**Kick-off: AC servo motor, 70 mm size**

Our customer builds pick-and-place axes for a large packaging group that reopens its prices every year, and each cut reaches us within months. They want a brushless AC servo motor without a holding brake, 20,000 a year. Works cost should be under 95 euros at launch, with room to fall.

**Duty.** 1.61 Nm continuous at stall, 4.74 Nm peak, 6000 rpm with 0.99 Nm there (0.62 kW), in 40 °C air. A belt pulls on the middle of the shaft end with 265 N at 1000 rpm or 147 N at 6000 rpm, for 20,000 hours.

**Drive.** Three-phase, 230 V, 4 A rms continuous and 13 A rms peak. It expects 2000 lines with index and commutation signals at 5 V, and a warning when the winding overheats.

**Fit.**
- Flange 70 mm square, pilot 60 j6 and 2.5 mm high, four M5 screws on a 75 mm circle, driven from the motor's side.
- Shaft end 11 j6, 22.7 mm long, with a 4 x 4 x 16 key and an M4 centre thread.
- The machine's cables end in M23 plugs, nine-pole for power and seventeen-pole for feedback. Fitters decide on site whether they leave forward or rearward.
- Motors stand side by side, so the body stays within the flange's square. Only the connectors may rise above it, to 85 mm from the shaft axis. Length behind the mounting face: 160 mm at most.
- The motor rides on a moving beam: 2.3 kg at most.

**Surroundings.** Dry and dusty, IP50. Some users will later want a standard shaft seal, and that must not need a new tool.

**Our shop.** We build motors. Skilled winders can't be found, so handwork on the windings must stay low. Our toolroom keeps only tools that open in one straight line.

## Design

**1. What the belt and the duty ask of the shaft**

The bearing centres lie 12 and 97 mm behind the mounting face, and the belt pulls 11.35 mm ahead of it. At 265 N the front bearing carries 265 × 108.35 / 85 = 338 N and the rear one 73 N. At 147 N the front carries 187 N. A 6202, rated at about 7.6 kN, has a load life above 150,000 hours in both cases. Peak torque acts at the keyway, where an 8.5 mm circle of steel is left: 16 × 4740 / (π × 8.5³) = 39 MPa of shear, low for C45. The belt also bends the step to the 15 mm journal at every turn: 32 × 265 × 11.35 / (π × 11³) = 23 MPa. Tripled for the sharp corner, that is 69 MPa, against some 250 that C45 bears in fatigue.

**2. Twelve separate teeth instead of one wound ring**

A distributed winding in a one-piece stator needs its coils pulled into the slots and laced, which leaves much handwork, and I would allow some 10 mm more at each end of the steel for its crossing coil ends, which is more than the 16 mm of length to spare. A needle winder could fill a one-piece stator with tooth coils, but not through slot mouths of 1.5 mm with 0.68 mm wire. So each tooth is a pack of its own, wound by machine in the open and then closed into a ring. Twelve teeth work with ten poles. The coil ends stand only 5.9 mm past the steel.

**3. The drive fixes the turns**

I estimate 0.51 Nm per ampere rms with 43 turns a tooth, four teeth in series a phase, in star. That gives 1.63 Nm at 3.2 A. At 6000 rpm the winding generates 0.51 × 628 / 3 × √3 = 185 V. With 33 turns the stall current would be 4.1 A, over the drive's limit. With 54 turns the voltage would be 232 V, more than the supply. Forty-three sits between, but these voltages are for hot magnets. Cold ones raise the 185 V to about 210, and the winding's own drop comes on top: whether 230 V is enough has to be worked out before release.

**4. Good sheet only where the flux alternates**

At 6000 rpm the stator sees 6000 / 60 × 5 = 500 Hz, so its teeth are 142 sheets of 0.35 mm M270-35A. The rotor's flux is steady. There the price aim decides: 100 sheets of 0.5 mm M400-50A, with fewer press strokes. Pegs half-sheared in the die lock the sheets, so thirteen finished packs reach the line.

Ten N42UH magnets, 2.7 mm thick, are glued to the core under a 0.3 mm glass wrap. At full speed each pulls outward with 0.0076 × 0.0142 × 628² = 43 N, which is 0.13 MPa on its bond. The wrap clears the stator by 0.5 mm.

**5. Letting 60 W into the iron and keeping 230 V out**

A phase has 4 × 0.345 = 1.38 ohm cold and about 1.95 ohm hot, so stall costs 3 × 3.2² × 1.95 = 60 W. I estimate 125 °C in the winding with the motor on its plate; this is to be tested. Three sensing beads, one on each phase, trip at 150 °C. Moulded PPS caps cover the tooth ends. PPSU film 0.2 mm thick wraps each coil side and stands 2.5 mm past the steel.

A ring-shaped circuit board joins the 24 wire ends through terminal pins. Joining them by hand would bring back the labour we lack. A moulded cover walls the board off from the housing.

**6. An extruded tube between two castings**

A one-piece cast pot needs draft: 1° over 82.5 mm is 1.4 mm a side to bore away. An extrusion has none, and brings the screw channels with it. So the middle is 6063-T6, and the flange, rear housing and cover are A380 die castings whose tools open along the shaft. This also serves the price. In iron the shells would weigh well over twice as much and break the mass limit.

The stator is 0.07 mm larger than its 62 mm bore, and the warm housing is shrunk over it on a film of 180 °C resin. At 80 °C the aluminium gives back 11e-6 × 62 × 60 = 0.04 mm, which leaves 0.03 mm at nominal size. An H7 bore alone can take that much, so the grip isn't shown until the tolerances of bore and ring are set to keep it. A pin in one tooth's back groove sets the angle.

Four M4 × 95 screws clamp the three shells. At 1.5 Nm each pulls about 1.9 kN, so the joints slip at about 4 × 1900 × 0.15 × 0.034 = 39 Nm, against 4.74. Scooped corners give the M5 screws and the short arm of a hex key 40.5 mm of room behind the flange.

**7. One bearing holds, the other slides**

The sealed 6202 goes in from the mounting side and is locked in the flange and on the shaft, so the shaft end stays put. The sealed 6001 behind slides against a wave spring as the parts warm. Ahead of the front bearing, 7.4 mm of the 35 mm bore stay free for a 15 × 35 × 7 seal.

**8. A bought encoder on a flexible plate**

Our own encoder would need a clean room for one part number. The bought hollow-shaft unit is fixed to an 8 mm stub by its set screw. If its case were bolted fast, shaft runout would load its bearings, so a slotted spring-steel tether holds it against turning only. Key, rotor groove and encoder flat share one line on the shaft, which sets commutation.

**9. Cables that turn either way**

Fixed connectors would need two versions, and flying leads would not take the machine's plugs. Two bought M23 angled receptacles swivel by 180°. Their pivots are 30.9 mm apart and their backs are rounded to 14.8 mm, so they pass with 1.3 mm between them. Leads run through 16 mm holes to plugs inside. The earth lug sits on bare metal in the rear housing.

**Making**

- Castings: die-cast, milled outside on the rear housing, turned or faced on seats and joints, drilled, painted with those faces masked.
- Stator housing: extruded, sawn, bored, scooped, drilled, painted.
- Sheets and tether: stamped. Liners: die-cut and folded hot. Cover gasket: die-cut from FKM sheet.
- Connection board: etched and drilled in glass laminate.
- Caps and ring cover: moulded in PPS-GF40.
- Shaft: turned from bright bar, milled, seats ground. Balance rings: turned from tube.
- Bought: encoder, receptacles, bearings, magnets, wire, banding tape, sensing beads, terminal pins, plugs, fasteners, O-rings.

**Assembly and service**

1. Fit liners, caps and pins to each tooth pack, wind it and solder the ends.
2. Close the ring; add sensors, board, cover and sensor socket; varnish.
3. Shrink on the housing.
4. Build, wrap and balance the rotor. Press it into the flange with its bearings and guide it into the stator.
5. Add the rear housing and tighten the tie screws.
6. Set the receptacles, drive their rear screws, plug in and earth.
7. Fit and align the encoder, then close the cover and fit the key.
8. Swivel the elbows to reach their front screws.

Four screws open the cover for encoder service. A receptacle comes off once the encoder is out and its leads are freed inside.

**Check against the brief**

- Stall and peak torque, 0.62 kW at 6000 rpm: to be tested in 40 °C air. Estimates are 1.63 Nm at 3.2 A and 5.1 Nm at 11 A, within the drive's currents.
- Belt load: met for strength and bearing load life. Grease life over 20,000 hours at 6000 rpm is to be tested.
- Flange, pilot and shaft end: met, 70 mm square, 60 j6 × 2.5, four M5 on 75 mm; 11 j6 × 22.7, key 4 × 4 × 16, M4. Plugs and feedback signals: met, M23 with 9 and 17 poles; 2000 lines, index and commutation at 5 V.
- Overheating warning: fitted; its response is to be tested.
- Cable exit: met. An elbow swings about 57 mm out from the axis on its way round, so it must be turned before a neighbouring motor blocks it.
- Body: met, 70 mm square. Connectors: met, 76.2 of 85 mm above the axis. Length: met, 144.3 of 160 mm with the elbows rearward.
- Mass: met by estimate, 2.0 of 2.3 kg.
- IP50: to be tested; O-rings and a gasket close the joints, but only the bearing's own seal guards the shaft. Room for the later seal: met; its lip must run on the 15 mm journal, which starts level with the mounting face, and that is to be tested. For 4.7 m/s the journal must also be hardened, which isn't in the model yet.
- Winding labour: to be tested; the teeth are wound by machine, but lacing the sensor leads stays handwork. One-line tools: met.
- Works cost: not costed, so neither the 95 euros nor the room to fall is shown; a costing at 20,000 a year must come first. The extrusion, the cheaper rotor sheet and the bought encoder serve it.

Weak spots: the liner film is good for about 160 °C in long use, only 10 above the trip point. Ordinary FR4, the board's material, is good for about 130 °C, which is below it. As the board carries 230 V, its insulation could age and fail before the beads trip: the need for a board that withstands the trip point is missed. It must be changed before release to glass-polyimide laminate with a long-term rating above 150 °C, which will cost more. The grade, and the soldering of the 24 pins and the power socket to its copper pads, have still to be worked out. The model still has the board in FR4. The housing has just 1.15 mm of metal between each screw channel and its corner scoop; how much of it the extrusion's tolerances leave is still to be calculated.

design.py (build123d, millimetres) builds the pieces and their assembly, and ends with product, the parts list, where each made piece names the folder of its shop programs. Its other words: bodies: what moves as one, the first standing still; joins: how the copies of a body hold; joints: a tree, each at 0 in the pose drawn; holds_by: the pair that keeps a setting, or hand, or load; flexible: thin and springy; cables: drawn only; order: each copy with the way it comes from, and how far; show: about six seconds of the product at work; stands: false if it is held, hung or bolted down; mounted: what a wall, door or bench holds; set: formed after fitting; in_place: wound, tied or threaded where it sits; carries: the load of its use; yearly: how many are made in a year; spec: the ratings, loads, sizes and flows of such a product; drives: what moves each axis; tools: tool points with their payload. Part 1 of 2:

FILE: design.py
"""Brushless AC servo motor, 70 mm frame, without brake: 230 V, 0.62 kW, 1.61 Nm, 6000 rpm."""
import math

from build123d import *


# ---- Body. Stations are measured from the mounting face toward the rear.
frame, corner_r, seam_chamfer = 70, 6, 0.3
axis_height = frame / 2
flange_end, housing_end, rear_end, cover_end = 9, 91.5, 123.2, 140.1
housing_l, rear_l = housing_end - flange_end, rear_end - housing_end
stock, draft, core_draft = 0.4, 1, 2  # castings: machining stock, draft outside and on cores
lead_in, spigot_play = 0.5, 0.04

# ---- Front flange: IEC 60072 face, pilot 60 j6, four holes for M5 on a 75 circle
pilot_d, pilot_h, bolt_circle, bolt_hole = 60, 2.5, 75, 5.8
# The bearing goes in from the front. Ahead of its retaining ring, 7.4 of the bore take the optional shaft seal, DIN 3760 15 x 35 x 7.
front_bearing, front_bearing_at = (15, 21.4, 35, 11), 6.5  # 6202 C3, sealed, in a J6 seat: bore, inner ring, outside, width
front_bearing_end, shoulder_bore = front_bearing_at + front_bearing[3], 29
clip_groove_d, clip_groove_w, clip_t = 37, 1.6, 1.5  # DIN 472 for a 35 bore
front_hub_d, front_hub_end, hub_nose_d, flange_floor = 41.5, 19, 36, 1.5  # the nose slopes away from the coil ends
flange_edge = 0.6
flange_ribs, flange_rib_w, flange_rib_top = 6, 2.6, 8
rim_core_spots, rim_core_d, rim_core_l = ((31.5, 10.5), (31.5, -10.5)), 3.5, 7
spigot_l, spigot_wall = 4, 3
cord, gland_depth, gland_w, gland_from = 1, 0.8, 1.4, 1.3  # O-ring glands on the spigots

# ---- Stator housing
groove_inner, groove_root, groove_outer, groove_depth = 7.5, 12.1, 15.2, 1.4
scoop_centre, scoop_l, scoop_r, scoop_end_r = 29.8, 40.5, 9.2, 1.5  # round hollows, with room for ISO 4762 M5 heads
front_bore, stator_bore = 61, 62  # the step between them stops the stator
tie_spot, tie_hole, tie_l, tie_head_hole, tie_seat = (30, 17.2), 4.5, 95, 7.5, 4.4  # two in each side wall, clear of the lead holes
dowel_spot, dowel_d, dowel_l, dowel_slip = (-17.2, -30), 4, 8, 4.2  # clocks each end to the housing
stator_pin_d, stator_pin_l, stator_pin_hole, stator_pin_at, stator_pin_in = 3, 4, 2.98, 72, 0.9  # stands in from below and clocks the stator

# ---- Rear housing; heights from its joint face
rear_wall, rear_room_r, plate_front, plate_back = 3, 3.5, 0.5, 3.5
rear_bearing, rear_bearing_at = (12, 17.1, 28, 8), 93  # 6001 C3, sealed
rear_seat_d = rear_bearing[2] + 0.014  # G6: the outer ring slides under its spring
spring_room, spring_t, spring_bore, spring_d = 2, 0.3, 22, 27.4
rear_seat_floor = rear_bearing_at + rear_bearing[3] + spring_room - housing_end
rear_hub_d, rear_hub_top, rear_hub_hole = 35, 14, 18
socket_radius, socket_angles, window_size = 22.6, (57, 123), (8.4, 17.4)  # the stator's two sockets stand through windows in the bearing plate, clear of the connector screws' ribs
tie_boss_d, tie_boss_top, tie_thread = 8.6, 14, 10.2
post_d, tether_span, earth_spot, earth_top, post_thread = 7.6, 52, (23.6, 10.4), 13, 7.4
spot_face_d, spot_face_out = 10, 0.6  # the tether posts are faced toward the wall, so that the ears swing clear
pad_t, pad_w, base_thread = 8.6, 5.8, 6.6  # ribs keep the connector screws' holes blind
wire_hole = 16  # passes the receptacles' plugs and the earth lug

# ---- Cover
gasket_t, gasket_squeeze = 0.5, 0.1  # 60 Shore A; 0.5 Nm on the four screws sets the squeeze
cover_at = rear_end + gasket_t - gasket_squeeze
cover_l, cover_size, cover_edge_r = cover_end - cover_at, 69.8, 1.5
cover_wall = 2.4
cover_spot, cover_hole, cover_screw_l = (30.5, 20.5), 3.6, 25  # a pinwheel of four
cover_boss_d, cover_thread = 7.6, 9.8
guide_w, guide_t, guide_l, guide_y = 4, 2, 2.5, -11  # tabs that centre the cover

# ---- Stator: twelve teeth, 43 turns each, four in series a phase, in star.
# With the magnets at 130 C: 1.63 Nm at 3.2 A rms, 5.1 Nm at 11 A rms, 186 V generated at 6000 rpm.
teeth, stack_at, stack_l = 12, 26, 50.8
sheets, sheet_t = 142, 0.35  # their coat makes up the rest of the stack; the die gauges the strip and adds or drops a sheet, so that a pack is within 0.3
interlock_d, interlock_rise, interlock_grip = 1.2, 0.5, 0.02  # pegs, sheared through half the thickness: the die presses each sheet onto the last, and finished packs leave it
tooth_angle, sheet_pitch, stack_end = 360 / teeth, stack_l / sheets, stack_at + stack_l
stator_d, air_bore = stator_bore + 0.07, 32.6  # shrink fit
shank_w, yoke_at, shoe_w, shoe_edge, shoe_root, slot_r = 5, 27, 7, 16.8, 17.8, 0.5
rib_at, rib_w, rib_h, peg_at, peg_hole, tooth_interlock_at, tooth_interlock_span = 29.5, 1.4, 0.6, 28.3, 1.5, 23, 5
back_groove_w, back_groove_at = stator_pin_d + 0.1, 30  # holds a tooth on the winder; one of the twelve takes the stator pin
# Each liner wraps one side of a coil: shoe, flank, yoke, and a flap between the phases. No path from wire to iron is under 2.7
liner_t, liner_shoe_leg, liner_flap_end, liner_gap, liner_out = 0.2, 2, 16.4, 0.1, 2.5
liner_l = stack_l + 2 * liner_out
cap_edge_r, cap_inner_h, cap_outer_h = 0.7, 4.8, 7.2
cap_floor = liner_out + cap_edge_r
cap_inner_at, cap_inner_w, cap_outer_w, cap_end, cap_pocket = 16.4, 6, 13.2, 29.7, (8, 2, 1.6)
cap_post, cap_wing = (2.4, 4.4), (1.8, 1.4)  # the outer wall: a post in the middle and a wing at each side
stake_spot, stake_d, stake_hole, stake_head_d, stake_head_h = (28.2, 0), 1.5, 1.8, 2.6, 0.8
start_pin, finish_pin = (28.2, -3.7), (28.2, 3.7)  # terminals
terminal_d, terminal_l, terminal_foot, terminal_hole, wrap_l = 1, 8.5, 0.8, 1.3, 1.3
terminal_grip = 0.01  # the pin's knurled foot bites into the cap; the knurl isn't drawn
wire_d, copper_d, layers = 0.68, 0.6, (12, 12, 11, 8)  # wire over its enamel, bare wire, turns in each layer
layer_rise = wire_d * math.sin(math.radians(60))  # along the slot each layer lies in the grooves of the last; neighbouring coils stay 1.1 apart
coil_outer = yoke_at - liner_t
coil_inner = coil_outer - layers[0] * wire_d
former_w, former_l = shank_w + 2 * liner_t, stack_l + 2 * cap_floor
board_d, board_bore, board_t = 59.6, 35, 1.2
board_at = stack_end + cap_outer_h
ring_cover_d, ring_cover_wall, ring_cover_h, ring_cover_bore, ring_cover_draft, socket_collar_h = 61.8, 0.8, 10.2, 33, 0.75, 2.5
power_socket, power_plug, socket_pitch, socket_pin_d, socket_hole = (7, 16, 11), (5, 14, 12), 5, 1.1, 1.4
sensor_socket, sensor_plug, plug_in = (5, 8, 9.2), (3.4, 6.4, 12), 6
switch_angles, switch_d, switch_l, switch_from = (90, 150, 210), 2, 4.6, 21.6  # one on a coil of each phase
sleeve_wall, sleeve_from, switch_seat = 0.4, 19.6, 40  # it lies along the bend of the coil's outer layer, so many degrees round it

# ---- Rotor, 0.000039 kg m2: shaft end IEC 60072 11 j6, key DIN 6885 A 4 x 4 x 16, centre thread M4
shaft_d, shaft_out, end_thread = 11, 22.7, 10
key_w, key_l, key_from, keyway_depth, rotor_angle = 4, 16, -22, 2.5, 45
keyway_w = key_w - 0.02  # N9
journal_fit, journal_from, collar_d, rear_shoulder_d = 0.01, 0, 20, 15  # m5 journals; the shoulder for hubs is level with the mounting face
shaft_groove_d, shaft_groove_w, shaft_clip_t = 14.3, 1.1, 1  # DIN 471 for a 15 shaft
ring_bore, ring_d, ring_t, ring_recess_d, ring_recess = 18, 30, 3, 23, 0.4  # the recess clears the last sheet's pegs
balance_holes, balance_hole, balance_depth, balance_circle = 10, 2, 1.5, 25  # opened up to balance the rotor
core_seat_d, core_bore, core_d = ring_bore + 0.04, 18.1, 25.6
core_seat_from, core_seat_end = stack_at - ring_t, stack_end + ring_t + 1
spline_w, spline_depth = 3, 1.2  # groove that keys the rotor sheets
poles, magnet_d, magnet_arc, wrap_d, pole_rib_w, pole_rib_h = 10, 31, 30, 31.6, 1.2, 0.7
pole_offset = -15  # first north pole from the key: current from U to W parks the key toward the connectors, on the encoder's index and U edge
rotor_sheets, rotor_sheet_t, rotor_interlock_radius = 100, 0.5, 10.7
rotor_sheet_pitch = stack_l / rotor_sheets
stub_d, stub_play, stub_from, shaft_end, flat_depth, flat_l, centre_depth = 8, 0.02, 102, 135, 0.5, 6, 2.2

# ---- Encoder
encoder_d, encoder_at, encoder_l, encoder_screw_span, encoder_land_d, encoder_land_h = 35, 110, 20, 27, 5.6, 1
hub_d, hub_collar_d, hub_collar_l = 12, 15, 5
set_screw_at = encoder_at + encoder_l + 3
socket_at, socket_top, plug_size = 127, 20, (14, 8, 3.6)
# The tether is a flexure like an Oldham coupling: one pair of slim beams joins the encoder's plate to a floating frame, a second pair at right angles
# joins the frame to the ears. It gives at 25 N/mm or less in every radial direction, and bears torque along its beams at 220 Nm/rad
tether_t, tether_bore, tether_plate, tether_frame, tether_frame_r = 0.3, 16, (22.8, 32.8), (39, 46), 5
beam_w, beam_gap, beam_root, outer_beam_from, outer_beam_to, ear_w = 1.2, 0.8, 3, 4.5, -14, 7.4
phase_trim, washer_t = 6, 0.5  # degrees each way; pins, keys and the flat set the commutation angle, and the ears' slots take up their play
post_top = encoder_at - tether_t - housing_end
lug_t, lug_l, lug_barrel_d, lug_angle, lock_washer_t = 0.8, 11, 3.2, 105, 0.4

# ---- Connectors: M23 x 1 rotatable angled receptacles; heights from the top of the body, lengths from the pivot
pivot_at, pivot_y = 104.1, 15.45  # 53.9 over both barrels: the elbows pass back to back
base_w, base_t, base_h, base_screw_span, neck_d, neck_top = 25.8, 2.8, 10.3, 19.8, 25.4, 14
elbow_d, elbow_axis, elbow_front, elbow_back, elbow_top, knee_d = 26, 27.1, -21.1, 14.8, 41.2, 25
elbow_seam = [(-12.6, 13), (6.2, 33.6), (8.5, 33.6), (16, 38.6)]
grip_x, grip_z, grip_size, grip_floor = -9.8, 25.7, (6.6, 10), 11.7
flute_spot, flute_r = (10.8, 11.2), 4  # two flutes in the elbow's back pass a screw and its straight driver
hood_lines, hood_line_from, hood_line_to = (-31, 2, 27, 44, 54), -20, 6  # fine grooves along the hood, by their angle above its axis
neck_notch_x, neck_notch = -4.8, (3.6, 2.4)
mouth, barrel_d, barrel_root_d, thread_ridges = -40.2, 23, 21.6, 10
barrel_bore, barrel_spigot, way_d, swivel_d = 19.4, 3, 16.4, 19
insert_front, insert_l, contact_out, contact_l = -28, 9, 8, 19
power_pin_radius, earth_pin_angle, earth_leads_by = 4.4, 135, 2.5  # earth makes first and breaks last
base_seal_bore, base_seal_cord = 19, 1.5

UP = (Align.CENTER, Align.CENTER, Align.MIN)
DOWN = (Align.CENTER, Align.CENTER, Align.MAX)


def polar(radius, angle):
    return radius * math.cos(math.radians(angle)), radius * math.sin(math.radians(angle))


def pinwheel(*spots):
    """The spots and their copies at each quarter turn."""
    return [(x * c - y * s, x * s + y * c) for c, s in ((1, 0), (0, 1), (-1, 0), (0, -1)) for x, y in spots]


def lean(height, angle=core_draft):
    return height * math.tan(math.radians(angle))


def half_section(*points):
    """A sketch of (radius, height) points, to be revolved about z."""
    with BuildSketch(Plane.XZ) as section:
        Polygon(*points, align=None)
    return section.sketch


def band(bore, outside, start, end):
    """The half section of a plain ring."""
    return half_section((bore / 2, start), (outside / 2, start), (outside / 2, end), (bore / 2, end))


def spigot_waste(bore, face, way):
    """What is turned away round a spigot with its O-ring gland; way is the side on which it stands."""
    r, root, inside = (bore - spigot_play) / 2, bore / 2 - gland_depth, bore / 2 - spigot_wall - 1
    points = [(frame, 0), (r, 0), (r, gland_from), (root, gland_from), (root, gland_from + gland_w), (r, gland_from + gland_w),
              (r, spigot_l - lead_in), (r - lead_in, spigot_l), (inside, spigot_l), (inside, spigot_l + 1), (frame, spigot_l + 1)]
    return half_section(*[(x, face + way * h) for x, h in points])


base_screw_spots = pinwheel((base_screw_span / 2, base_screw_span / 2))
connector_holes = [(side * pivot_y + y, pivot_at - housing_end + x) for side in (1, -1) for x, y in base_screw_spots]
tie_spots = [(a * tie_spot[0], b * tie_spot[1]) for a, b in ((1, 1), (-1, 1), (-1, -1), (1, -1))]
tether_faces = [(side * (tether_span / 2 + spot_face_out), 0) for side in (1, -1)]
socket_pins = [(socket_radius, k * socket_pitch) for k in (-1, 0, 1)]  # U, V, W
tooth_interlocks = [(tooth_interlock_at + way * tooth_interlock_span / 2, 0) for way in (-1, 1)]
rotor_interlocks = [polar(rotor_interlock_radius, pole_offset + 360 * k / poles) for k in range(1, poles, 2)]
flap_y = [x * math.tan(math.radians(tooth_angle / 2)) - liner_gap / 2 / math.cos(math.radians(tooth_angle / 2)) for x in (yoke_at, liner_flap_end)]
liner_path = [(shoe_root + polar(liner_shoe_leg, 135)[0], shank_w / 2 + polar(liner_shoe_leg, 135)[1]), (shoe_root, shank_w / 2), (yoke_at, shank_w / 2),
              (yoke_at, flap_y[0]), (liner_flap_end, flap_y[1])]  # its outer face
power_pins = [polar(power_pin_radius, a) for a in (315, 45, 225, earth_pin_angle)]  # A, B, C, D
spare_pins = [(0, 0), *pinwheel((6.6, 0))]  # E to L: not wired, as there is no brake
feedback_pins = [*(polar(6.8, 360 * k / 11 - 90) for k in range(11)), *(polar(3.6, 72 * k + 162) for k in range(5)), (0, 0)]


# ---- Housings
def flange_casting():
    back, front, tip = flange_end + stock, -pilot_h - stock, flange_end + spigot_l + stock
    spigot_r, wall_r, hub_r, hub_top = front_bore / 2 + stock, front_bore / 2 - spigot_wall, front_hub_d / 2, front_hub_end + stock
    seat_r, seat_floor, nose_r, shoulder_r = front_bearing[2] / 2 - 0.25, front_bearing_end - stock, hub_nose_d / 2 - stock, shoulder_bore / 2 - stock
    with BuildPart() as casting:
        with BuildSketch(Plane.XY.offset(back).reverse()):
            RectangleRounded(frame, frame, corner_r)
        extrude(amount=flange_end + 2 * stock, taper=draft)
        fillet(casting.edges().group_by(Axis.Z)[0], 1.4)
        revolve(half_section((0, front), (pilot_d / 2 + stock, front), (pilot_d / 2 + stock + lean(pilot_h), -stock), (0, -stock)), Axis.Z)
        revolve(half_section((0, back), (spigot_r + lean(spigot_l), back), (spigot_r, tip), (0, tip)), Axis.Z)
        revolve(half_section((0, flange_floor), (wall_r - lean(tip - flange_floor), flange_floor), (wall_r, tip), (0, tip)), Axis.Z, mode=Mode.SUBTRACT)
        revolve(half_section((0, flange_floor), (hub_r + lean(hub_top - flange_floor), flange_floor), (hub_r, hub_top - hub_r + nose_r), (nose_r, hub_top), (0, hub_top)), Axis.Z)
        fillet(casting.edges().filter_by(GeomType.CIRCLE).filter_by_position(Axis.Z, flange_floor - 0.01, flange_floor + 0.01), 1.5)
        with BuildSketch(Plane.XY.offset(flange_floor - 1)):
            with PolarLocations((hub_r + wall_r) / 2, flange_ribs):
                Rectangle(wall_r - hub_r + 2, flange_rib_w)
        extrude(amount=flange_rib_top - flange_floor + 1, taper=core_draft)
        revolve(half_section((0, front), (seat_r, front), (seat_r - lean(seat_floor - front, 1.5), seat_floor), (shoulder_r - 0.2, seat_floor), (shoulder_r, hub_top), (0, hub_top)), Axis.Z, mode=Mode.SUBTRACT)
        fillet(casting.edges().filter_by(GeomType.CIRCLE).filter_by_position(Axis.Z, seat_floor - 0.01, seat_floor + 0.01).sort_by(SortBy.RADIUS)[-1], 0.8)
        with Locations((0, 0, -stock)), PolarLocations(bolt_circle / 2, 4, 45):
            Cone(bolt_hole / 2 - 0.75, bolt_hole / 2 - 0.25, back + stock, align=UP, mode=Mode.SUBTRACT)
        with Locations((0, 0, back)):  # pins core out the thick rim
            with Locations(*tie_spots, *pinwheel(*rim_core_spots)):
                Cone(rim_core_d / 2 - lean(rim_core_l, 3), rim_core_d / 2, rim_core_l, align=DOWN, mode=Mode.SUBTRACT)
            with Locations(*[(y, x) for x, y in tie_spots]):
                Cone(rim_core_d / 2 - lean(dowel_l / 2, 3), rim_core_d / 2, dowel_l / 2 + 0.8, align=DOWN, mode=Mode.SUBTRACT)
    return casting.part


def make_front_flange():
    seat_r, shoulder_r = front_bearing[2] / 2, shoulder_bore / 2
    with BuildPart() as flange:
        add(flange_casting())
        revolve(half_section((frame, 0), (pilot_d / 2, 0), (pilot_d / 2, lead_in - pilot_h), (pilot_d / 2 - lead_in, -pilot_h), (seat_r + lead_in, -pilot_h), (seat_r, lead_in - pilot_h),
                             (seat_r, front_bearing_end), (shoulder_r, front_bearing_end), (shoulder_r, front_hub_end), (frame, front_hub_end), (frame, front_hub_end + 1),
                             (0, front_hub_end + 1), (0, -pilot_h - 1), (frame, -pilot_h - 1)), Axis.Z, mode=Mode.SUBTRACT)
        revolve(spigot_waste(front_bore, flange_end, 1), Axis.Z, mode=Mode.SUBTRACT)
        joint_face = flange.faces().filter_by(Plane.XY).filter_by_position(Axis.Z, flange_end - 0.01, flange_end + 0.01)[0]
        chamfer(joint_face.outer_wire().edges(), flange_edge)
        revolve(band(0, clip_groove_d, front_bearing_at - clip_groove_w, front_bearing_at), Axis.Z, mode=Mode.SUBTRACT)
        with PolarLocations(bolt_circle / 2, 4, 45):
            Hole(bolt_hole / 2)
        with Locations(*tie_spots):
            Hole(tie_hole / 2)
            Cylinder(tie_head_hole / 2, tie_seat, align=UP, mode=Mode.SUBTRACT)
        with Locations((*dowel_spot, flange_end)):
            Cylinder(dowel_d / 2, dowel_l / 2 + 0.5, align=DOWN, mode=Mode.SUBTRACT)
    return flange.part


def housing_profile(bore):
    """The extruded section: two grooves a side, and channels for the tie screws."""
    side = frame / 2
    groove = [(side, groove_inner), (side - groove_depth, groove_root), (side, groove_outer)]
    with BuildSketch() as profile:
        Polygon(*pinwheel(*[(x, -y) for x, y in groove[::-1]], *groove, (side, side)), align=None)
        fillet(profile.vertices().sort_by_distance((0, 0, 0))[-4:], corner_r)
        Circle(bore / 2, mode=Mode.SUBTRACT)
        with Locations(*tie_spots):
            Circle(tie_hole / 2, mode=Mode.SUBTRACT)
    return profile.sketch


def make_stator_housing():
    step = stack_at - flange_end
    with BuildPart() as scoop:
        with BuildSketch(), Locations((scoop_centre, scoop_centre)):
            Circle(scoop_r)
        extrude(amount=scoop_l)
        fillet(scoop.edges().group_by(Axis.Z)[-1], scoop_end_r)
    with BuildPart() as housing:
        extrude(housing_profile(front_bore), amount=housing_l)
        revolve(half_section((0, 0), (front_bore / 2 + lead_in, 0), (front_bore / 2, 2 * lead_in), (0, 2 * lead_in)), Axis.Z, mode=Mode.SUBTRACT)
        revolve(half_section((0, step), (stator_bore / 2, step), (stator_bore / 2, housing_l - 2 * lead_in), (stator_bore / 2 + lead_in, housing_l), (0, housing_l)), Axis.Z, mode=Mode.SUBTRACT)
        with PolarLocations(0, 4):
            add(scoop.part, mode=Mode.SUBTRACT)
        with Locations((*dowel_spot, 0), (*dowel_spot, housing_l)):
            Cylinder(dowel_slip / 2, dowel_l + 2, mode=Mode.SUBTRACT)
        with BuildSketch(Plane.XZ), Locations((0, stator_pin_at - flange_end)):
            Circle(stator_pin_hole / 2)
        extrude(amount=frame / 2, mode=Mode.SUBTRACT)
    return housing.part


def wall_bosses(spots, d):
    """Round-nosed bosses that stand in from the nearest wall."""
    with BuildSketch() as bosses:
        for x, y in spots:
            with Locations(Location((x, y), 90 * round(math.atan2(y, x) / (math.pi / 2)))):
                SlotCenterPoint((d / 2, 0), (0, 0), d)
    return bosses.sketch


def rear_casting():
    top, tip, room = rear_l + stock, -spigot_l - stock, frame - 2 * rear_wall
    spigot_r, wall_r, seat_r, seat_floor = stator_bore / 2 + stock, stator_bore / 2 - spigot_wall, rear_bearing[2] / 2 - 0.3, rear_seat_floor - stock
    floor, pads = Plane.XY.offset(plate_back), sorted({(x, frame / 2 - pad_t + pad_w / 2) for x, _ in connector_holes})
    with BuildPart() as core:
        with BuildSketch(Plane.XY.offset(top).reverse()):
            RectangleRounded(room, room, rear_room_r)
        extrude(amount=top - plate_back, taper=draft)
        fillet(core.edges().group_by(Axis.Z)[0], 1)
        extrude(floor * wall_bosses(pinwheel(cover_spot), cover_boss_d), amount=top, taper=draft, mode=Mode.SUBTRACT)
        extrude(floor * wall_bosses(tie_spots, tie_boss_d), amount=tie_boss_top - plate_back, taper=core_draft, mode=Mode.SUBTRACT)
        extrude(floor * wall_bosses([dowel_spot], tie_boss_d), amount=dowel_l - plate_back, taper=core_draft, mode=Mode.SUBTRACT)
        extrude(floor * wall_bosses([(tether_span / 2, 0), (-tether_span / 2, 0)], post_d), amount=post_top + stock - plate_back, taper=core_draft, mode=Mode.SUBTRACT)
        extrude(floor * wall_bosses(pads, pad_w), amount=top, taper=draft, mode=Mode.SUBTRACT)
        with BuildSketch(floor), Locations(earth_spot):
            Circle(post_d / 2)
        extrude(amount=earth_top + stock - plate_back, taper=core_draft, mode=Mode.SUBTRACT)
        with BuildSketch(floor):
            Circle(rear_hub_d / 2)
        extrude(amount=rear_hub_top - plate_back, taper=core_draft, mode=Mode.SUBTRACT)
        fillet([wire.edge() for wire in core.faces().sort_by(Axis.Z)[0].inner_wires()], 0.8)
    with BuildPart() as casting:
        with BuildSketch(Plane.XY.offset(-stock)):
            RectangleRounded(frame + 4 * stock, frame + 4 * stock, corner_r + 2 * stock)
        extrude(amount=top + stock, taper=draft)
        add(core.part, mode=Mode.SUBTRACT)
        revolve(half_section((0, tip), (spigot_r, tip), (spigot_r + lean(spigot_l), -stock), (0, -stock)), Axis.Z)
        revolve(half_section((0, tip), (wall_r, tip), (wall_r - lean(plate_front - tip, 4), plate_front), (seat_r, plate_front), (seat_r - lean(seat_floor), seat_floor),
                             (rear_hub_hole / 2 + 0.3, seat_floor), (rear_hub_hole / 2, rear_hub_top), (0, rear_hub_top)), Axis.Z, mode=Mode.SUBTRACT)
        with BuildSketch(floor.reverse()), Locations(*[Location(polar(socket_radius, -angle), -angle) for angle in socket_angles]):
            RectangleRounded(*window_size, 1.5)
        extrude(amount=plate_back - plate_front, taper=4, mode=Mode.SUBTRACT)
        with Locations((0, 0, -stock)), Locations(*tie_spots):  # cored leads for the tap drill
            Cone(1.6, 1.25, tie_thread - 1, align=UP, mode=Mode.SUBTRACT)
    return casting.part


def make_rear_housing():
    seat_r = rear_seat_d / 2
    top_face = Plane((0, frame / 2, 0), x_dir=(1, 0, 0), z_dir=(0, -1, 0))
    with BuildPart() as milled:
        with BuildSketch(Plane.XY.offset(-2 * spigot_l)):
            RectangleRounded(frame, frame, corner_r)
        extrude(amount=rear_l + 2 * spigot_l)
        chamfer(milled.edges().group_by(Axis.Z)[-1], seam_chamfer)
    with BuildPart() as housing:
        add(rear_casting())
        add(milled.part, mode=Mode.INTERSECT)
        revolve(spigot_waste(stator_bore, 0, -1), Axis.Z, mode=Mode.SUBTRACT)
        joint_face = housing.faces().filter_by(Plane.XY).filter_by_position(Axis.Z, -0.01, 0.01)[0]
        chamfer(joint_face.outer_wire().edges(), seam_chamfer)
        revolve(half_section((0, plate_front), (seat_r + lead_in, plate_front), (seat_r, plate_front + lead_in), (seat_r, rear_seat_floor), (0, rear_seat_floor)), Axis.Z, mode=Mode.SUBTRACT)
        with Locations(*[(*spot, post_top) for spot in tether_faces], (*earth_spot, earth_top)):
            Cylinder(spot_face_d / 2, 1, align=UP, mode=Mode.SUBTRACT)
        with Locations((tether_span / 2, 0, post_top), (-tether_span / 2, 0, post_top), (*earth_spot, earth_top)):
            Cylinder(3 / 2, post_thread, align=DOWN, mode=Mode.SUBTRACT)
        with Locations((0, 0, rear_l)), Locations(*pinwheel(cover_spot)):
            Cylinder(3 / 2, cover_thread, align=DOWN, mode=Mode.SUBTRACT)
        with Locations(*tie_spots):
            Cylinder(4 / 2, tie_thread, align=UP, mode=Mode.SUBTRACT)
        with Locations(dowel_spot):
            Cylinder(dowel_d / 2, dowel_l / 2 + 0.5, align=UP, mode=Mode.SUBTRACT)
        with BuildSketch(top_face):
            with Locations(*connector_holes):
                Circle(2.5 / 2)
        extrude(amount=base_thread, mode=Mode.SUBTRACT)
        with Locations(top_face), Locations((0, pivot_at - housing_end)), GridLocations(2 * pivot_y, 0, 2, 1):
            Cylinder(wire_hole / 2, pad_t + 1, align=UP, mode=Mode.SUBTRACT)
            Cone(wire_hole / 2 + lead_in, wire_hole / 2, lead_in, align=UP, mode=Mode.SUBTRACT)
    return housing.part


def cover_casting():
    room, depth = cover_size - 2 * cover_wall, cover_l - cover_wall
    guide_x = frame / 2 - rear_wall - 0.2
    with BuildPart() as core:
        for z in (-stock, depth):
            grown = 2 * lean(z + stock)
            with BuildSketch(Plane.XY.offset(z)) as section:
                RectangleRounded(room - grown, room - grown, corner_r - cover_wall - grown / 2)
                add(wall_bosses(pinwheel(cover_spot), cover_boss_d + grown), mode=Mode.SUBTRACT)
                with PolarLocations(0, 4), Locations((guide_x, guide_y)):  # ribs under the tabs
                    RectangleRounded(2 * guide_t + 0.2 + grown, guide_w + 0.2 + grown, 0.8 + grown / 2, mode=Mode.SUBTRACT)
                on_walls = [v for v in section.vertices() if max(abs(v.X), abs(v.Y)) > (room - grown) / 2 - 0.01]
                fillet([v for v in on_walls if min(abs(v.X), abs(v.Y)) < room / 2 - corner_r], 1.4)
        loft(ruled=True)
        fillet(core.edges().group_by(Axis.Z)[-1], 0.9)
    with BuildPart() as casting:
        with BuildSketch(Plane.XY.offset(-stock)):
            RectangleRounded(cover_size, cover_size, corner_r)
        extrude(amount=cover_l + stock, taper=draft)
        fillet(casting.edges().group_by(Axis.Z)[-1], cover_edge_r)
        add(core.part, mode=Mode.SUBTRACT)
        with BuildSketch(Plane.XY.offset(-stock).reverse()), PolarLocations(0, 4), Locations((guide_x - guide_t / 2, -guide_y)):
            RectangleRounded(guide_t, guide_w, 0.7)
        extrude(amount=guide_l, taper=4)
        with Locations((0, 0, -stock)), Locations(*pinwheel(cover_spot)):
            Cone(cover_hole / 2 - 0.25, cover_hole / 2 - 0.6, cover_l + stock, align=UP, mode=Mode.SUBTRACT)
    return casting.part


def make_encoder_cover():
    with BuildPart() as cover:
        add(cover_casting())
        with BuildSketch():  # the faced rim
            Rectangle(2 * frame, 2 * frame)
            Rectangle(frame - 2 * rear_wall - 0.2, frame - 2 * rear_wall - 0.2, mode=Mode.SUBTRACT)
            with Locations(*pinwheel(cover_spot)):
                Circle(6)
        extrude(amount=-stock, mode=Mode.SUBTRACT)
        with Locations(*pinwheel(cover_spot)):
            Hole(cover_hole / 2)
    return cover.part


def make_cover_gasket():
    with BuildPart() as gasket:
        with BuildSketch():
            Rectangle(frame, frame)
            RectangleRounded(frame - 2 * rear_wall, frame - 2 * rear_wall, rear_room_r, mode=Mode.SUBTRACT)
            add(wall_bosses(pinwheel(cover_spot), cover_boss_d + 2))
            RectangleRounded(frame, frame, corner_r, mode=Mode.INTERSECT)
            with Locations(*pinwheel(cover_spot)):
                Circle(3 / 2, mode=Mode.SUBTRACT)
        extrude(amount=gasket_t)
    return gasket.part


# ---- Stator
def interlocked(outline, thickness, spots):
    """A sheet with a peg above and a pit below at each spot."""
    with BuildPart() as sheet:
        extrude(outline, amount=thickness)
        with Locations(*spots):
            Cylinder(interlock_d / 2, interlock_rise * thickness, align=UP, mode=Mode.SUBTRACT)
            with Locations((0, 0, thickness)):
                Cylinder((interlock_d + interlock_grip) / 2, interlock_rise * thickness, align=UP)
    return sheet.part


def tooth_outline():
    slope, far = math.tan(math.radians(tooth_angle / 2)), stator_d / 2 + 1
    side = [(air_bore / 2 - 1, shoe_w / 2), (shoe_edge, shoe_w / 2), (shoe_root, shank_w / 2), (yoke_at, shank_w / 2), (yoke_at, yoke_at * slope), (far, far * slope)]
    with BuildSketch() as outline:
        Polygon(*[(x, -y) for x, y in side], *side[::-1], align=None)
        fillet([v for v in outline.vertices() if abs(v.Y) < shank_w / 2 + 0.01], slot_r)
        Circle(stator_d / 2, mode=Mode.INTERSECT)
        Circle(air_bore / 2, mode=Mode.SUBTRACT)
        with PolarLocations(rib_at, 1, tooth_angle / 2):
            RectangleRounded(rib_w, 2 * rib_h, 0.4)
        with PolarLocations(rib_at, 1, -tooth_angle / 2):
            RectangleRounded(rib_w + 0.04, 2 * rib_h + 0.04, 0.4, mode=Mode.SUBTRACT)
        with Locations((peg_at, 0)):
            RectangleRounded(peg_hole, peg_hole, 0.3, mode=Mode.SUBTRACT)
        with Locations((back_groove_at, 0)):
            RectangleRounded(back_groove_w, back_groove_w, 0.3, align=(Align.MIN, Align.CENTER), mode=Mode.SUBTRACT)
    return outline.sketch


def make_stator_lamination():
    return interlocked(tooth_outline(), sheet_t, tooth_interlocks)


def make_slot_liner():
    """The flap springs open on the winder, and is closed over the finished coil."""
    with BuildPart() as liner:
        with BuildSketch():
            with BuildLine():
                FilletPolyline(*liner_path, radius=slot_r)
                offset(amount=liner_t, side=Side.LEFT)
            make_face()
        extrude(amount=liner_l / 2, both=True)
    return liner.part


def make_front_tooth_cap():
    """It keeps inside the tooth's outline, between the ends of the liners."""
    wing_y = cap_outer_w / 2 - cap_wing[1] / 2
    with BuildPart() as cap:
        with BuildSketch(Plane.YZ.offset(shoe_root - 0.5)) as bridge:
            Trapezoid(shank_w, cap_floor, 90 - draft, align=(Align.CENTER, Align.MIN))
            fillet(bridge.vertices().group_by(Axis.Y)[-1], cap_edge_r - liner_t)
        extrude(amount=yoke_at - shoe_root + 1.5)
        with BuildSketch():  # foot on the yoke
            foot = [(yoke_at + 0.1, wing_y), (yoke_at + cap_wing[0] - 0.1, wing_y), (cap_end - 0.25, finish_pin[1] + 0.4), (cap_end, cap_post[1] / 2)]
            Polygon(*[(x, -y) for x, y in foot], *foot[::-1], align=None)
        extrude(amount=cap_floor, taper=draft)
        with BuildSketch():  # wall on the shoe
            wall = [(cap_inner_at, cap_inner_w / 2), (shoe_root - (cap_inner_w - shank_w) / 2, cap_inner_w / 2), (coil_inner, shank_w / 2 + shoe_root - coil_inner)]
            Polygon(*[(x, -y) for x, y in wall], *wall[::-1], align=None)
        extrude(amount=cap_inner_h, taper=draft)
        with BuildSketch(), Locations((yoke_at, 0)):  # the wire's ends leave between the post and the wings
            RectangleRounded(*cap_post, 0.5, align=(Align.MIN, Align.CENTER))
            with Locations((0, wing_y), (0, -wing_y)):
                RectangleRounded(*cap_wing, 0.4, align=(Align.MIN, Align.CENTER))
        extrude(amount=cap_outer_h, taper=draft)
        with BuildSketch(), Locations((tooth_interlock_at, 0)):  # cores the bridge, and clears the last sheet's pegs
            SlotOverall(*cap_pocket[:2])
        extrude(amount=cap_pocket[2], taper=core_draft, mode=Mode.SUBTRACT)
        with BuildSketch(Plane.XY.reverse()), Locations((peg_at, 0)):  # a square peg keeps it in line with the tooth
            RectangleRounded(peg_hole - 0.1, peg_hole - 0.1, 0.3)
        extrude(amount=1.5, taper=core_draft)
    return cap.part


def make_rear_tooth_cap(staked=True):
    """With seats for two terminal pins, and the post that is heat-staked over the connection ring."""
    with BuildPart() as cap:
        add(make_front_tooth_cap())
        with Locations((*start_pin, terminal_foot), (*finish_pin, terminal_foot)):
            Cylinder((terminal_d - terminal_grip) / 2, cap_floor, align=UP, mode=Mode.SUBTRACT)
        with Locations((*stake_spot, cap_outer_h)):
            Cylinder(stake_d / 2, board_t, align=UP)
        with Locations((*stake_spot, cap_outer_h + board_t)):
            if staked:
                Cone(stake_head_d / 2, stake_d / 2, stake_head_h, align=UP)
            else:  # its taper leads the ring onto the pins
                Cone(stake_d / 2, stake_d / 4, 2.6, align=UP)
    return cap.part


def make_terminal_pin():
    with BuildPart() as pin:
        Cylinder(terminal_d / 2, terminal_l, align=UP)
        rims = pin.edges().filter_by(GeomType.CIRCLE).sort_by(Axis.Z)
        chamfer(rims[0], 0.1)
        chamfer(pin.edges().sort_by(Axis.Z)[-1], 0.35)
    return pin.part


def make_stator_coil():
    with BuildPart() as coil:
        for layer, turns in enumerate(layers):  # wound in place from bought wire; each layer of turns is one band
            side, end = wire_d + layer * layer_rise, (layer + 1) * wire_d
            with BuildSketch(Plane.YZ.offset(coil_outer)):
                RectangleRounded(former_w + 2 * side, former_l + 2 * end, cap_edge_r + side)
                RectangleRounded(former_w, former_l, cap_edge_r, mode=Mode.SUBTRACT)
            extrude(amount=-turns * wire_d)
        chamfer(coil.faces().sort_by(Axis.X)[-1].inner_wires()[0].edges(), wire_d / 3)
        for (x, y), layer in ((start_pin, 0), (finish_pin, 2)):  # each end is wrapped round its pin and soldered
            foot, beside = former_l / 2 + 0.05 + layer * wire_d, math.copysign(abs(y) - terminal_d / 2 - copper_d / 2 - 0.05, y)
            with BuildSketch(Plane.YZ.offset(x)), Locations((beside, foot + wire_d / 2)):
                Circle(copper_d / 2)
            extrude(amount=coil_outer - wire_d - x)
            with BuildSketch(Plane.XY.offset(foot)), Locations((x, y)):
                Circle(terminal_d / 2 + wire_d + 0.02)
                Circle(terminal_d / 2 + 0.02, mode=Mode.SUBTRACT)
            extrude(amount=wrap_l)
    return coil.part


def make_connection_ring():
    with BuildPart() as board:
        with BuildSketch():
            Circle(board_d / 2)
            Circle(board_bore / 2, mode=Mode.SUBTRACT)
            with PolarLocations(0, teeth):
                with Locations(start_pin, finish_pin):
                    Circle(terminal_hole / 2, mode=Mode.SUBTRACT)
                with Locations(stake_spot):
                    Circle(stake_hole / 2, mode=Mode.SUBTRACT)
            with PolarLocations(0, 1, socket_angles[0]), Locations(*socket_pins):
                Circle(socket_hole / 2, mode=Mode.SUBTRACT)
        extrude(amount=board_t)
    return board.part


def make_ring_cover():
    """It stands on the yoke, and walls the ring and its pins off from the housings and from the sensor circuit."""
    outside, bore, wall, roof = ring_cover_d / 2, ring_cover_bore / 2, ring_cover_wall, ring_cover_h - ring_cover_wall
    with BuildPart() as cover:
        revolve(half_section((outside - wall, 0), (outside, 0), (outside - lean(ring_cover_h, ring_cover_draft), ring_cover_h), (bore, ring_cover_h), (bore, cap_outer_h),
                             (bore + wall, cap_outer_h), (bore + wall, roof), (outside - wall - lean(roof, ring_cover_draft), roof)), Axis.Z)
        fillet(cover.faces().sort_by(Axis.Z)[-1].edges(), 0.6)
        with BuildSketch(), PolarLocations(socket_radius, 1, socket_angles[0]):
            RectangleRounded(power_socket[0] + 0.4, power_socket[1] + 0.4, 0.7)
        extrude(amount=ring_cover_h, mode=Mode.SUBTRACT)
        with BuildSketch(Plane.XY.offset(ring_cover_h)), PolarLocations(socket_radius, 1, socket_angles[1]):  # seat of the sensor socket, with a gap for its leads
            RectangleRounded(sensor_socket[0] + 2 * wall + 0.1, sensor_socket[1] + 2 * wall + 0.1, 0.5 + wall)
            RectangleRounded(sensor_socket[0] + 0.1, sensor_socket[1] + 0.1, 0.5, mode=Mode.SUBTRACT)
            Rectangle(sensor_socket[0], sensor_socket[1] / 2, align=(Align.MAX, Align.CENTER), mode=Mode.SUBTRACT)
        extrude(amount=socket_collar_h)
    return cover.part


def make_plug(size, grip=0):
    with BuildPart() as plug:
        Box(size[0] - grip, size[1] - grip, size[2], align=UP)
        chamfer(plug.edges().filter_by(Axis.Z).group_by(Axis.X)[-1], 1)  # goes in one way only
    return plug.part


def make_socket(size, plug, pins=()):
    with BuildPart() as socket:
        Box(*size, align=UP)
        fillet(socket.edges().filter_by(Axis.Z), 0.6)
        with Locations((0, 0, size[2] - plug_in)):
            add(make_plug(plug, grip=0.04), mode=Mode.SUBTRACT)
        chamfer(socket.faces().sort_by(Axis.Z)[-1].edges(), 0.3)
        for _, y in pins:
            with Locations((0, y)):
                Cylinder(socket_pin_d / 2, board_t + 0.3, align=DOWN)
    return socket.part


def make_thermal_switch():
    with BuildPart() as bead:
        Cylinder(switch_d / 2, switch_l, align=UP)
        fillet(bead.edges().filter_by(GeomType.CIRCLE), 0.4)
    return bead.part


def make_switch_sleeve():
    length = switch_from + switch_l - sleeve_from
    with BuildPart() as sleeve:
        Cylinder(switch_d / 2 + sleeve_wall, length + sleeve_wall, align=UP)
        Cylinder(switch_d / 2 + 0.02, length, align=UP, mode=Mode.SUBTRACT)
    return sleeve.part


# ---- Rotor
front_steps = [(shaft_d, -shaft_out), (front_bearing[0] + journal_fit, journal_from), (collar_d, front_bearing_end)]  # diameter, where it starts
rear_steps = [(stub_d - stub_play, shaft_end), (rear_bearing[0] + journal_fit, stub_from), (rear_shoulder_d, rear_bearing_at), (core_seat_d, core_seat_end), (collar_d, core_seat_from)]


def stepped(steps, way):
    """The (radius, station) outline of shaft steps, from the shaft's end inward, each with its lead-in."""
    points, below = [], 0
    for d, at in steps:
        edge = min(lead_in, (d / 2 - below) / 4)
        points += [(below, at), (d / 2 - edge, at), (d / 2, at + way * edge)]
        below = d / 2
    return points


def make_shaft():
    with BuildPart() as shaft:
        revolve(half_section(*stepped(front_steps, 1), *stepped(rear_steps, -1)[::-1]), Axis.Z)
        revolve(half_section((0, -shaft_out), (2.6, -shaft_out), (2, 1 - shaft_out), (2, end_thread - shaft_out), (3.3 / 2, end_thread - shaft_out),
                             (3.3 / 2, end_thread + 2 - shaft_out), (0, end_thread + 3 - shaft_out)), Axis.Z, mode=Mode.SUBTRACT)
        revolve(half_section((0, shaft_end), (lean(centre_depth, 30), shaft_end), (0, shaft_end - centre_depth)), Axis.Z, mode=Mode.SUBTRACT)
        revolve(band(shaft_groove_d, collar_d, front_bearing_at - shaft_groove_w, front_bearing_at), Axis.Z, mode=Mode.SUBTRACT)
        with BuildSketch(Plane.YZ.offset(shaft_d / 2 - keyway_depth)), Locations((0, key_from + key_l / 2)):
            SlotOverall(key_l, keyway_w, rotation=90)
        extrude(amount=key_w, mode=Mode.SUBTRACT)
        with BuildSketch(Plane.YZ.offset(ring_bore / 2 - spline_depth)), Locations((0, (stack_at + core_seat_end) / 2)):
            SlotCenterToCenter(core_seat_end - stack_at, spline_w, rotation=90)
        extrude(amount=spline_w, mode=Mode.SUBTRACT)
        with Locations((stub_d - flat_depth, 0, shaft_end)):
            Box(stub_d, stub_d, flat_l, align=DOWN, mode=Mode.SUBTRACT)
    return shaft.part


def make_key():
    with BuildPart() as key:
        with BuildSketch(Plane.YZ):
            SlotOverall(key_l, key_w, rotation=90)
        extrude(amount=key_w)
        chamfer(key.edges().group_by(Axis.X)[-1], 0.2)
    return key.part


def rotor_outline():
    with BuildSketch() as outline:
        Circle(core_d / 2)
        with PolarLocations(core_d / 2, poles, pole_offset + 180 / poles):  # ribs space the magnets
            RectangleRounded(2 * pole_rib_h, pole_rib_w, 0.3)
        Circle(core_bore / 2, mode=Mode.SUBTRACT)
        with Locations((ring_bore / 2 + 0.2, 0)):  # tab in the shaft's groove
            RectangleRounded(2 * spline_depth, spline_w - 0.06, 0.3)
    return outline.sketch


def make_rotor_lamination():
    return interlocked(rotor_outline(), rotor_sheet_t, rotor_interlocks)


def make_magnet():
    with BuildPart() as magnet:
        revolve(band(core_d, magnet_d, 0, stack_l), Axis.Z, magnet_arc)
    return magnet.part


def make_rotor_wrap():
    with BuildPart() as wrap:
        revolve(band(magnet_d, wrap_d, 0, stack_l), Axis.Z)
    return wrap.part


def make_balance_ring():
    with BuildPart() as ring:
        revolve(band(ring_bore, ring_d, 0, ring_t), Axis.Z)
        revolve(band(0, ring_recess_d, 0, ring_recess), Axis.Z, mode=Mode.SUBTRACT)
        rims = ring.edges().filter_by(GeomType.CIRCLE).group_by(SortBy.RADIUS)
        chamfer([*rims[0], rims[-1].sort_by(Axis.Z)[0]], seam_chamfer)
        with Locations((0, 0, ring_t)), PolarLocations(balance_circle / 2, balance_holes):
            Hole(balance_hole / 2, balance_depth)
    return ring.part


# ---- Bearings, rings and screws
def make_inner_ring(bore, shoulder, outside, width):
    with BuildPart() as ring:
        revolve(band(bore, shoulder, 0, width), Axis.Z)
        chamfer(ring.edges().filter_by(GeomType.CIRCLE).group_by(SortBy.RADIUS)[0], 0.3)
        with Locations((0, 0, width / 2)):  # raceway
            Torus((bore + outside) / 4, 0.15 * (outside - bore) + 0.03, mode=Mode.SUBTRACT)
    return ring.part


def make_outer_ring(bore, shoulder, outside, width):
    """With its seals and the row of balls."""
    with BuildPart() as ring:
        revolve(band(shoulder + 0.2, outside, 0, width), Axis.Z)
        chamfer(ring.edges().filter_by(GeomType.CIRCLE).group_by(SortBy.RADIUS)[-1], 0.3)
        with Locations((0, 0, width / 2)):
            Torus((bore + outside) / 4, 0.15 * (outside - bore))
    return ring.part


def make_retaining_ring():
    with BuildPart() as ring:
        with BuildSketch():
            Circle(clip_groove_d / 2)
            with Locations((0.6, 0)):
                Circle(clip_groove_d / 2 - 2.8, mode=Mode.SUBTRACT)
            with Locations(*[polar(clip_groove_d / 2 - 3.4, a) for a in (-22, 22)]):
                Circle(2.2)
                Circle(1, mode=Mode.SUBTRACT)
            Polygon((0, 0), polar(clip_groove_d, -15), polar(clip_groove_d, 15), align=None, mode=Mode.SUBTRACT)
        extrude(amount=clip_t)
    return ring.part


def make_shaft_circlip():
    with BuildPart() as ring:
        with BuildSketch():
            with Locations((-0.5, 0)):
                Circle(shaft_groove_d / 2 + 1.7)
            with Locations(*[polar(shaft_groove_d / 2 + 1.9, a) for a in (-18, 18)]):
                Circle(1.7)
                Circle(0.85, mode=Mode.SUBTRACT)
            Circle(shaft_groove_d / 2, mode=Mode.SUBTRACT)
            Polygon((0, 0), polar(shaft_groove_d, -9), polar(shaft_groove_d, 9), align=None, mode=Mode.SUBTRACT)
        extrude(amount=shaft_clip_t)
    return ring.part


def make_washer(bore, outside, thickness, serrations=0):
    with BuildPart() as washer:
        revolve(band(bore, outside, 0, thickness), Axis.Z)
        if serrations:  # as pressed flat
            with PolarLocations(outside / 2, serrations):
                Box(1.4, 0.3, 3 * thickness, mode=Mode.SUBTRACT)
    return washer.part


def make_wave_spring():
    rise = (spring_room + 0.2 - spring_t) / 2  # squeezed by 1 from its free height; drawn 0.1 into each seat
    rims = [Edge.make_spline([Vector(*polar(d / 2, a), rise * (1 + math.cos(math.radians(3 * a)))) for a in range(0, 360, 15)], periodic=True) for d in (spring_bore, spring_d)]
    with BuildPart() as spring:
        add(Solid.extrude(Face.make_surface_from_curves(*rims), (0, 0, spring_t)))
    return spring.part


def make_o_ring(bore, thickness):
    with BuildPart() as ring:
        Torus((bore + thickness) / 2, thickness / 2)
    return ring.part


def make_dowel(d, length):
    with BuildPart() as pin:
        Cylinder(d / 2, length, align=UP)
        chamfer(pin.edges().filter_by(GeomType.CIRCLE), 0.3)
    return pin.part


def make_cap_screw(d, length, head_d, key):
    with BuildPart() as screw:
        Cylinder(d / 2, length, align=DOWN)
        Cylinder(head_d / 2, d, align=UP)
        rims = screw.edges().filter_by(GeomType.CIRCLE).sort_by(Axis.Z)
        chamfer([rims[0], rims[-1]], d / 10)
        with BuildSketch(Plane.XY.offset(d)):
            RegularPolygon(key / 2, 6, major_radius=False)
        extrude(amount=-0.55 * d, mode=Mode.SUBTRACT)
    return screw.part


def make_pan_screw(d, length, head_d, head_h):
    with BuildPart() as screw:
        Cylinder(head_d / 2, head_h, align=UP)
        fillet(screw.edges().sort_by(Axis.Z)[-1], 0.55 * head_h)
        Cylinder(d / 2, length, align=DOWN)
        chamfer(screw.edges().sort_by(Axis.Z)[0], 0.12 * d)
        with BuildSketch(Plane.XY.offset(head_h)):
            Rectangle(0.9 * d, d / 4)
            Rectangle(d / 4, 0.9 * d)
        extrude(amount=-0.6 * head_h, mode=Mode.SUBTRACT)
    return screw.part


def make_set_screw(d, length):
    with BuildPart() as screw:
        Cylinder(d / 2, length, align=DOWN)
        chamfer(screw.edges().sort_by(Axis.Z)[0], 0.12 * d)
        with BuildSketch():
            RegularPolygon(d / 4, 6, major_radius=False)
        extrude(amount=-0.4 * length, mode=Mode.SUBTRACT)
    return screw.part


# ---- Encoder
def make_encoder():
    with BuildPart() as case:
        revolve(band(hub_d + 0.2, encoder_d, encoder_land_h, encoder_l), Axis.Z)
        chamfer(case.edges().filter_by(GeomType.CIRCLE).group_by(SortBy.RADIUS)[-1], lead_in)
        with Locations((0, socket_top, socket_at - encoder_at)):  # keyed socket
            Box(plug_size[0] + 2, 6, plug_size[2] + 1.4, align=(Align.CENTER, Align.MAX, Align.CENTER))
            add(make_encoder_plug(grip=0.04), mode=Mode.SUBTRACT)
        with GridLocations(0, encoder_screw_span, 1, 2):
            Cylinder(encoder_land_d / 2, encoder_land_h, align=UP)  # the tether's beams stand free of the case
            Cylinder(2.5 / 2, 6, align=UP, mode=Mode.SUBTRACT)
    return case.part


def make_encoder_hub():
    with BuildPart() as hub:
        revolve(band(stub_d, hub_d, 0, encoder_l + 1), Axis.Z)
        revolve(band(stub_d, hub_collar_d, encoder_l + 0.5, encoder_l + 0.5 + hub_collar_l), Axis.Z)
        with BuildSketch(Plane.YZ), Locations((0, set_screw_at - encoder_at)):
            Circle(3 / 2)
        extrude(amount=hub_collar_d, mode=Mode.SUBTRACT)
    return hub.part


def make_encoder_plug(grip=0):
    with BuildPart() as plug:
        Box(plug_size[0] - grip, plug_size[1], plug_size[2] - grip)
        chamfer(plug.edges().filter_by(Axis.Y).group_by(Axis.Z)[-1], 1)  # goes in one way only
    return plug.part


def make_encoder_tether():
    ears = [Edge.make_circle(tether_span / 2, start_angle=angle - phase_trim, end_angle=angle + phase_trim) for angle in (0, 180)]
    (plate_w, plate_h), span = tether_plate, beam_w + beam_gap
    inner_y, outer_x, low = plate_h / 2 + beam_gap, tether_frame[0] / 2 + beam_gap, (Align.MIN, Align.MIN)
    with BuildPart() as tether:
        with BuildSketch() as outline:
            RectangleRounded(*tether_frame, tether_frame_r)
            Rectangle(plate_w + 2 * beam_gap, 2 * (inner_y + span), mode=Mode.SUBTRACT)
            Rectangle(plate_w, plate_h)
            with PolarLocations(0, 2):
                with Locations((-plate_w / 2 - beam_gap, inner_y)):  # inner beam, from the frame to a root on the plate
                    Rectangle(plate_w + beam_gap, beam_w, align=low)
                with Locations((plate_w / 2 - beam_root, plate_h / 2)):
                    Rectangle(beam_root, span, align=low)
                with Locations((outer_x, outer_beam_to)):  # outer beam, from a root on the frame to the ear
                    Rectangle(beam_w, outer_beam_from - outer_beam_to, align=low)
                with Locations((outer_x + beam_w, outer_beam_to)):
                    Rectangle(2 * beam_root, beam_root, align=(Align.MAX, Align.MAX))
                with Locations((outer_x, outer_beam_from)):
                    Rectangle(tether_span / 2 - outer_x, beam_root, align=low)
                with Locations((tether_span / 2, 0)):
                    RectangleRounded(ear_w, 2 * (outer_beam_from + beam_root), 2)
            fillet(outline.vertices() - outline.edges().filter_by(GeomType.CIRCLE).vertices(), 0.3)
            Circle(tether_bore / 2, mode=Mode.SUBTRACT)
            for ear in ears:
                SlotArc(ear, 3.4, mode=Mode.SUBTRACT)
            with GridLocations(0, encoder_screw_span, 1, 2):
                Circle(2.9 / 2, mode=Mode.SUBTRACT)
        extrude(amount=tether_t)
    return tether.part


def make_earth_lug():
    with BuildPart() as lug:
        with BuildSketch():
            Circle(3)
            Rectangle(lug_l - 4, 2.4, align=(Align.MIN, Align.CENTER))
            Circle(3.2 / 2, mode=Mode.SUBTRACT)
        extrude(amount=lug_t)
        with BuildSketch(Plane.YZ.offset(lug_l)), Locations((0, lug_barrel_d / 2 + 0.1)):
            Circle(lug_barrel_d / 2)
        extrude(amount=-5)
    return lug.part


# ---- Connectors
def make_connector_base():
    with BuildPart() as base:
        with BuildSketch():
            RectangleRounded(base_w, base_w, 2.5)
        extrude(amount=base_h)
        chamfer(base.edges().filter_by(Plane.XY), 0.4)
        Cylinder(neck_d / 2, neck_top, align=UP)
        chamfer(base.edges().sort_by(Axis.Z)[-1], 0.5)
        with BuildSketch(Plane.XY.offset(base_t)), PolarLocations(0, 4), Locations((base_screw_span / 2 - 2.5, base_screw_span / 2 - 2.5)):
            RectangleRounded(base_w, base_w, 2.5, align=Align.MIN)
        extrude(amount=neck_top, mode=Mode.SUBTRACT)
        with Locations((neck_notch_x, -neck_d / 2, base_h + 0.5)):
            Box(neck_notch[0], 4, neck_notch[1], align=UP, mode=Mode.SUBTRACT)
        with Locations(*base_screw_spots):
            Hole(2.7 / 2)
        Hole(way_d / 2)
        revolve(band(0, swivel_d, base_t + 2, neck_top), Axis.Z, mode=Mode.SUBTRACT)
        revolve(band(base_seal_bore - 0.6, base_seal_bore + 2 * base_seal_cord + 0.4, 0, 0.8 * base_seal_cord), Axis.Z, mode=Mode.SUBTRACT)
    return base.part

def elbow_shell():
    front = Plane.YZ.offset(elbow_front)
    ridge_r, ridge_front = 8, elbow_axis + elbow_d / 2 - 0.05
    with BuildPart() as elbow:
        with BuildSketch(front), Locations((0, elbow_axis)):
            Circle(elbow_d / 2)
        extrude(amount=elbow_back - elbow_front + 1)
        chamfer(elbow.edges().sort_by(Axis.X)[0], seam_chamfer)
        for x, top in ((elbow_front + 1, ridge_front), (elbow_back + 0.2, elbow_top)):  # the back rises
            with BuildSketch(Plane.YZ.offset(x)), Locations(Location((0, top - ridge_r), -90)):
                Circle(ridge_r)
        loft()
        with BuildSketch():  # rounded about the pivot, so that it swings past its neighbour
            Circle(elbow_back)
            Rectangle(2 * elbow_d, 2 * elbow_d, align=(Align.MAX, Align.CENTER))
        extrude(amount=2 * elbow_top, mode=Mode.INTERSECT)
        revolve(band(0, knee_d, neck_top, elbow_axis), Axis.Z)
        revolve(band(0, swivel_d - 0.1, base_t + 2.5, neck_top), Axis.Z)  # the swivel's lock ring and friction seal are inside the unit
        with BuildSketch(Plane.XZ.offset(grip_floor), Plane.XZ.offset(-elbow_d)), Locations((grip_x, grip_z)):  # a sunk flat in each side
            RectangleRounded(*grip_size, 1.4)
        extrude(amount=elbow_d - grip_floor, mode=Mode.SUBTRACT)
        with Locations((flute_spot[0], flute_spot[1], neck_top), (flute_spot[0], -flute_spot[1], neck_top)):
            Cylinder(flute_r, elbow_top, align=UP, mode=Mode.SUBTRACT)
        Cylinder(way_d / 2, elbow_axis + 4, align=UP, mode=Mode.SUBTRACT)
        for d, length in ((barrel_root_d, barrel_spigot), (barrel_bore, 5 - elbow_front)):
            with BuildSketch(front), Locations((0, elbow_axis)):
                Circle(d / 2)
            extrude(amount=length, mode=Mode.SUBTRACT)
    return elbow.part


def above_seam(gap):
    with BuildSketch(Plane.XZ) as side:
        Polygon(*[(x, z + gap) for x, z in elbow_seam], (elbow_seam[-1][0], 2 * elbow_top), (mouth, 2 * elbow_top), (mouth, elbow_seam[0][1]), align=None)
    return side.sketch


def make_connector_knee():
    with BuildPart() as knee:
        add(elbow_shell())
        extrude(above_seam(0), amount=elbow_d, both=True, mode=Mode.SUBTRACT)
    return knee.part


def make_connector_hood():
    with BuildPart() as rebate:  # the seam shows as a shallow groove
        extrude(above_seam(0), amount=elbow_d, both=True)
        extrude(above_seam(0.5), amount=elbow_d, both=True, mode=Mode.SUBTRACT)
        with BuildSketch(Plane.YZ.offset(mouth)), Locations((0, elbow_axis)):
            Circle(elbow_d / 2 - 0.6)
        extrude(amount=elbow_back - 1 - mouth, mode=Mode.SUBTRACT)
    with BuildPart() as hood:
        add(elbow_shell())
        extrude(above_seam(0), amount=elbow_d, both=True, mode=Mode.INTERSECT)
        add(rebate.part, mode=Mode.SUBTRACT)
        with BuildSketch(Plane.YZ.offset(hood_line_from)), Locations((0, elbow_axis)):
            with Locations(*[polar(elbow_d / 2 + 0.1, a) for angle in hood_lines for a in (angle, 180 - angle)]):
                Circle(0.3)
        extrude(amount=hood_line_to - hood_line_from, mode=Mode.SUBTRACT)
    return hood.part


def make_connector_barrel():
    """Along z from its mouth. Flats and tracks for quick-lock plugs interrupt the thread."""
    crest, root, length = barrel_d / 2, barrel_root_d / 2, elbow_front - mouth
    ridges = [(r, 1.8 + k + z) for k in range(thread_ridges) for r, z in ((root, 0.05), (crest, 0.43), (crest, 0.57), (root, 0.95))]
    collars = [(crest, 12.2), (crest, 13.1), (root - 0.3, 13.1), (root - 0.3, 14.8), (crest, 14.8), (crest, 15.8), (root + 0.2, 16.1), (root + 0.2, length)]
    with BuildPart() as barrel:
        revolve(half_section((barrel_bore / 2, 0), (root - 0.3, 0), (root, 0.3), *ridges, *collars, (root, length), (root, length + barrel_spigot), (barrel_bore / 2, length + barrel_spigot)), Axis.Z)
        with BuildSketch():
            with PolarLocations(crest, 2):
                Rectangle(4, 4.8)
            with PolarLocations(crest, 2, 46, 176):
                Rectangle(4, 2.6)
            Circle(root - 0.05, mode=Mode.SUBTRACT)
        extrude(amount=14, mode=Mode.SUBTRACT)
        with Locations((0, 0, length)), PolarLocations(root, 2, 225, 180):  # stops for the plug's sleeve
            Box(1.4, 1.8, 3, align=DOWN)
    return barrel.part


def make_insert(*groups):
    """Each group: a contact diameter and its places."""
    with BuildPart() as insert:
        Cylinder(barrel_bore / 2, insert_l, align=UP)
        with Locations((0, barrel_bore / 2 - 0.9, 0)):  # key
            Box(2, 1.4, contact_out + 1, align=DOWN)
        for d, spots in groups:
            with Locations(*spots):
                Hole(d / 2)
    return insert.part


def make_contact(d, length=contact_l):
    with BuildPart() as contact:
        Cylinder(d / 2, length, align=UP)
        chamfer(contact.edges().sort_by(Axis.Z)[0], d / 4)
    return contact.part


def make_earth_contact():
    with BuildPart() as contact:
        add(make_contact(2, contact_l + earth_leads_by))
        with Locations((0, 0, earth_leads_by + contact_out + insert_l)):  # its spring bonds the shell; drawn as it sits
            Box(barrel_bore / 2 - power_pin_radius, 1.5, 0.4, align=(Align.MIN, Align.CENTER, Align.MIN))
    return contact.part
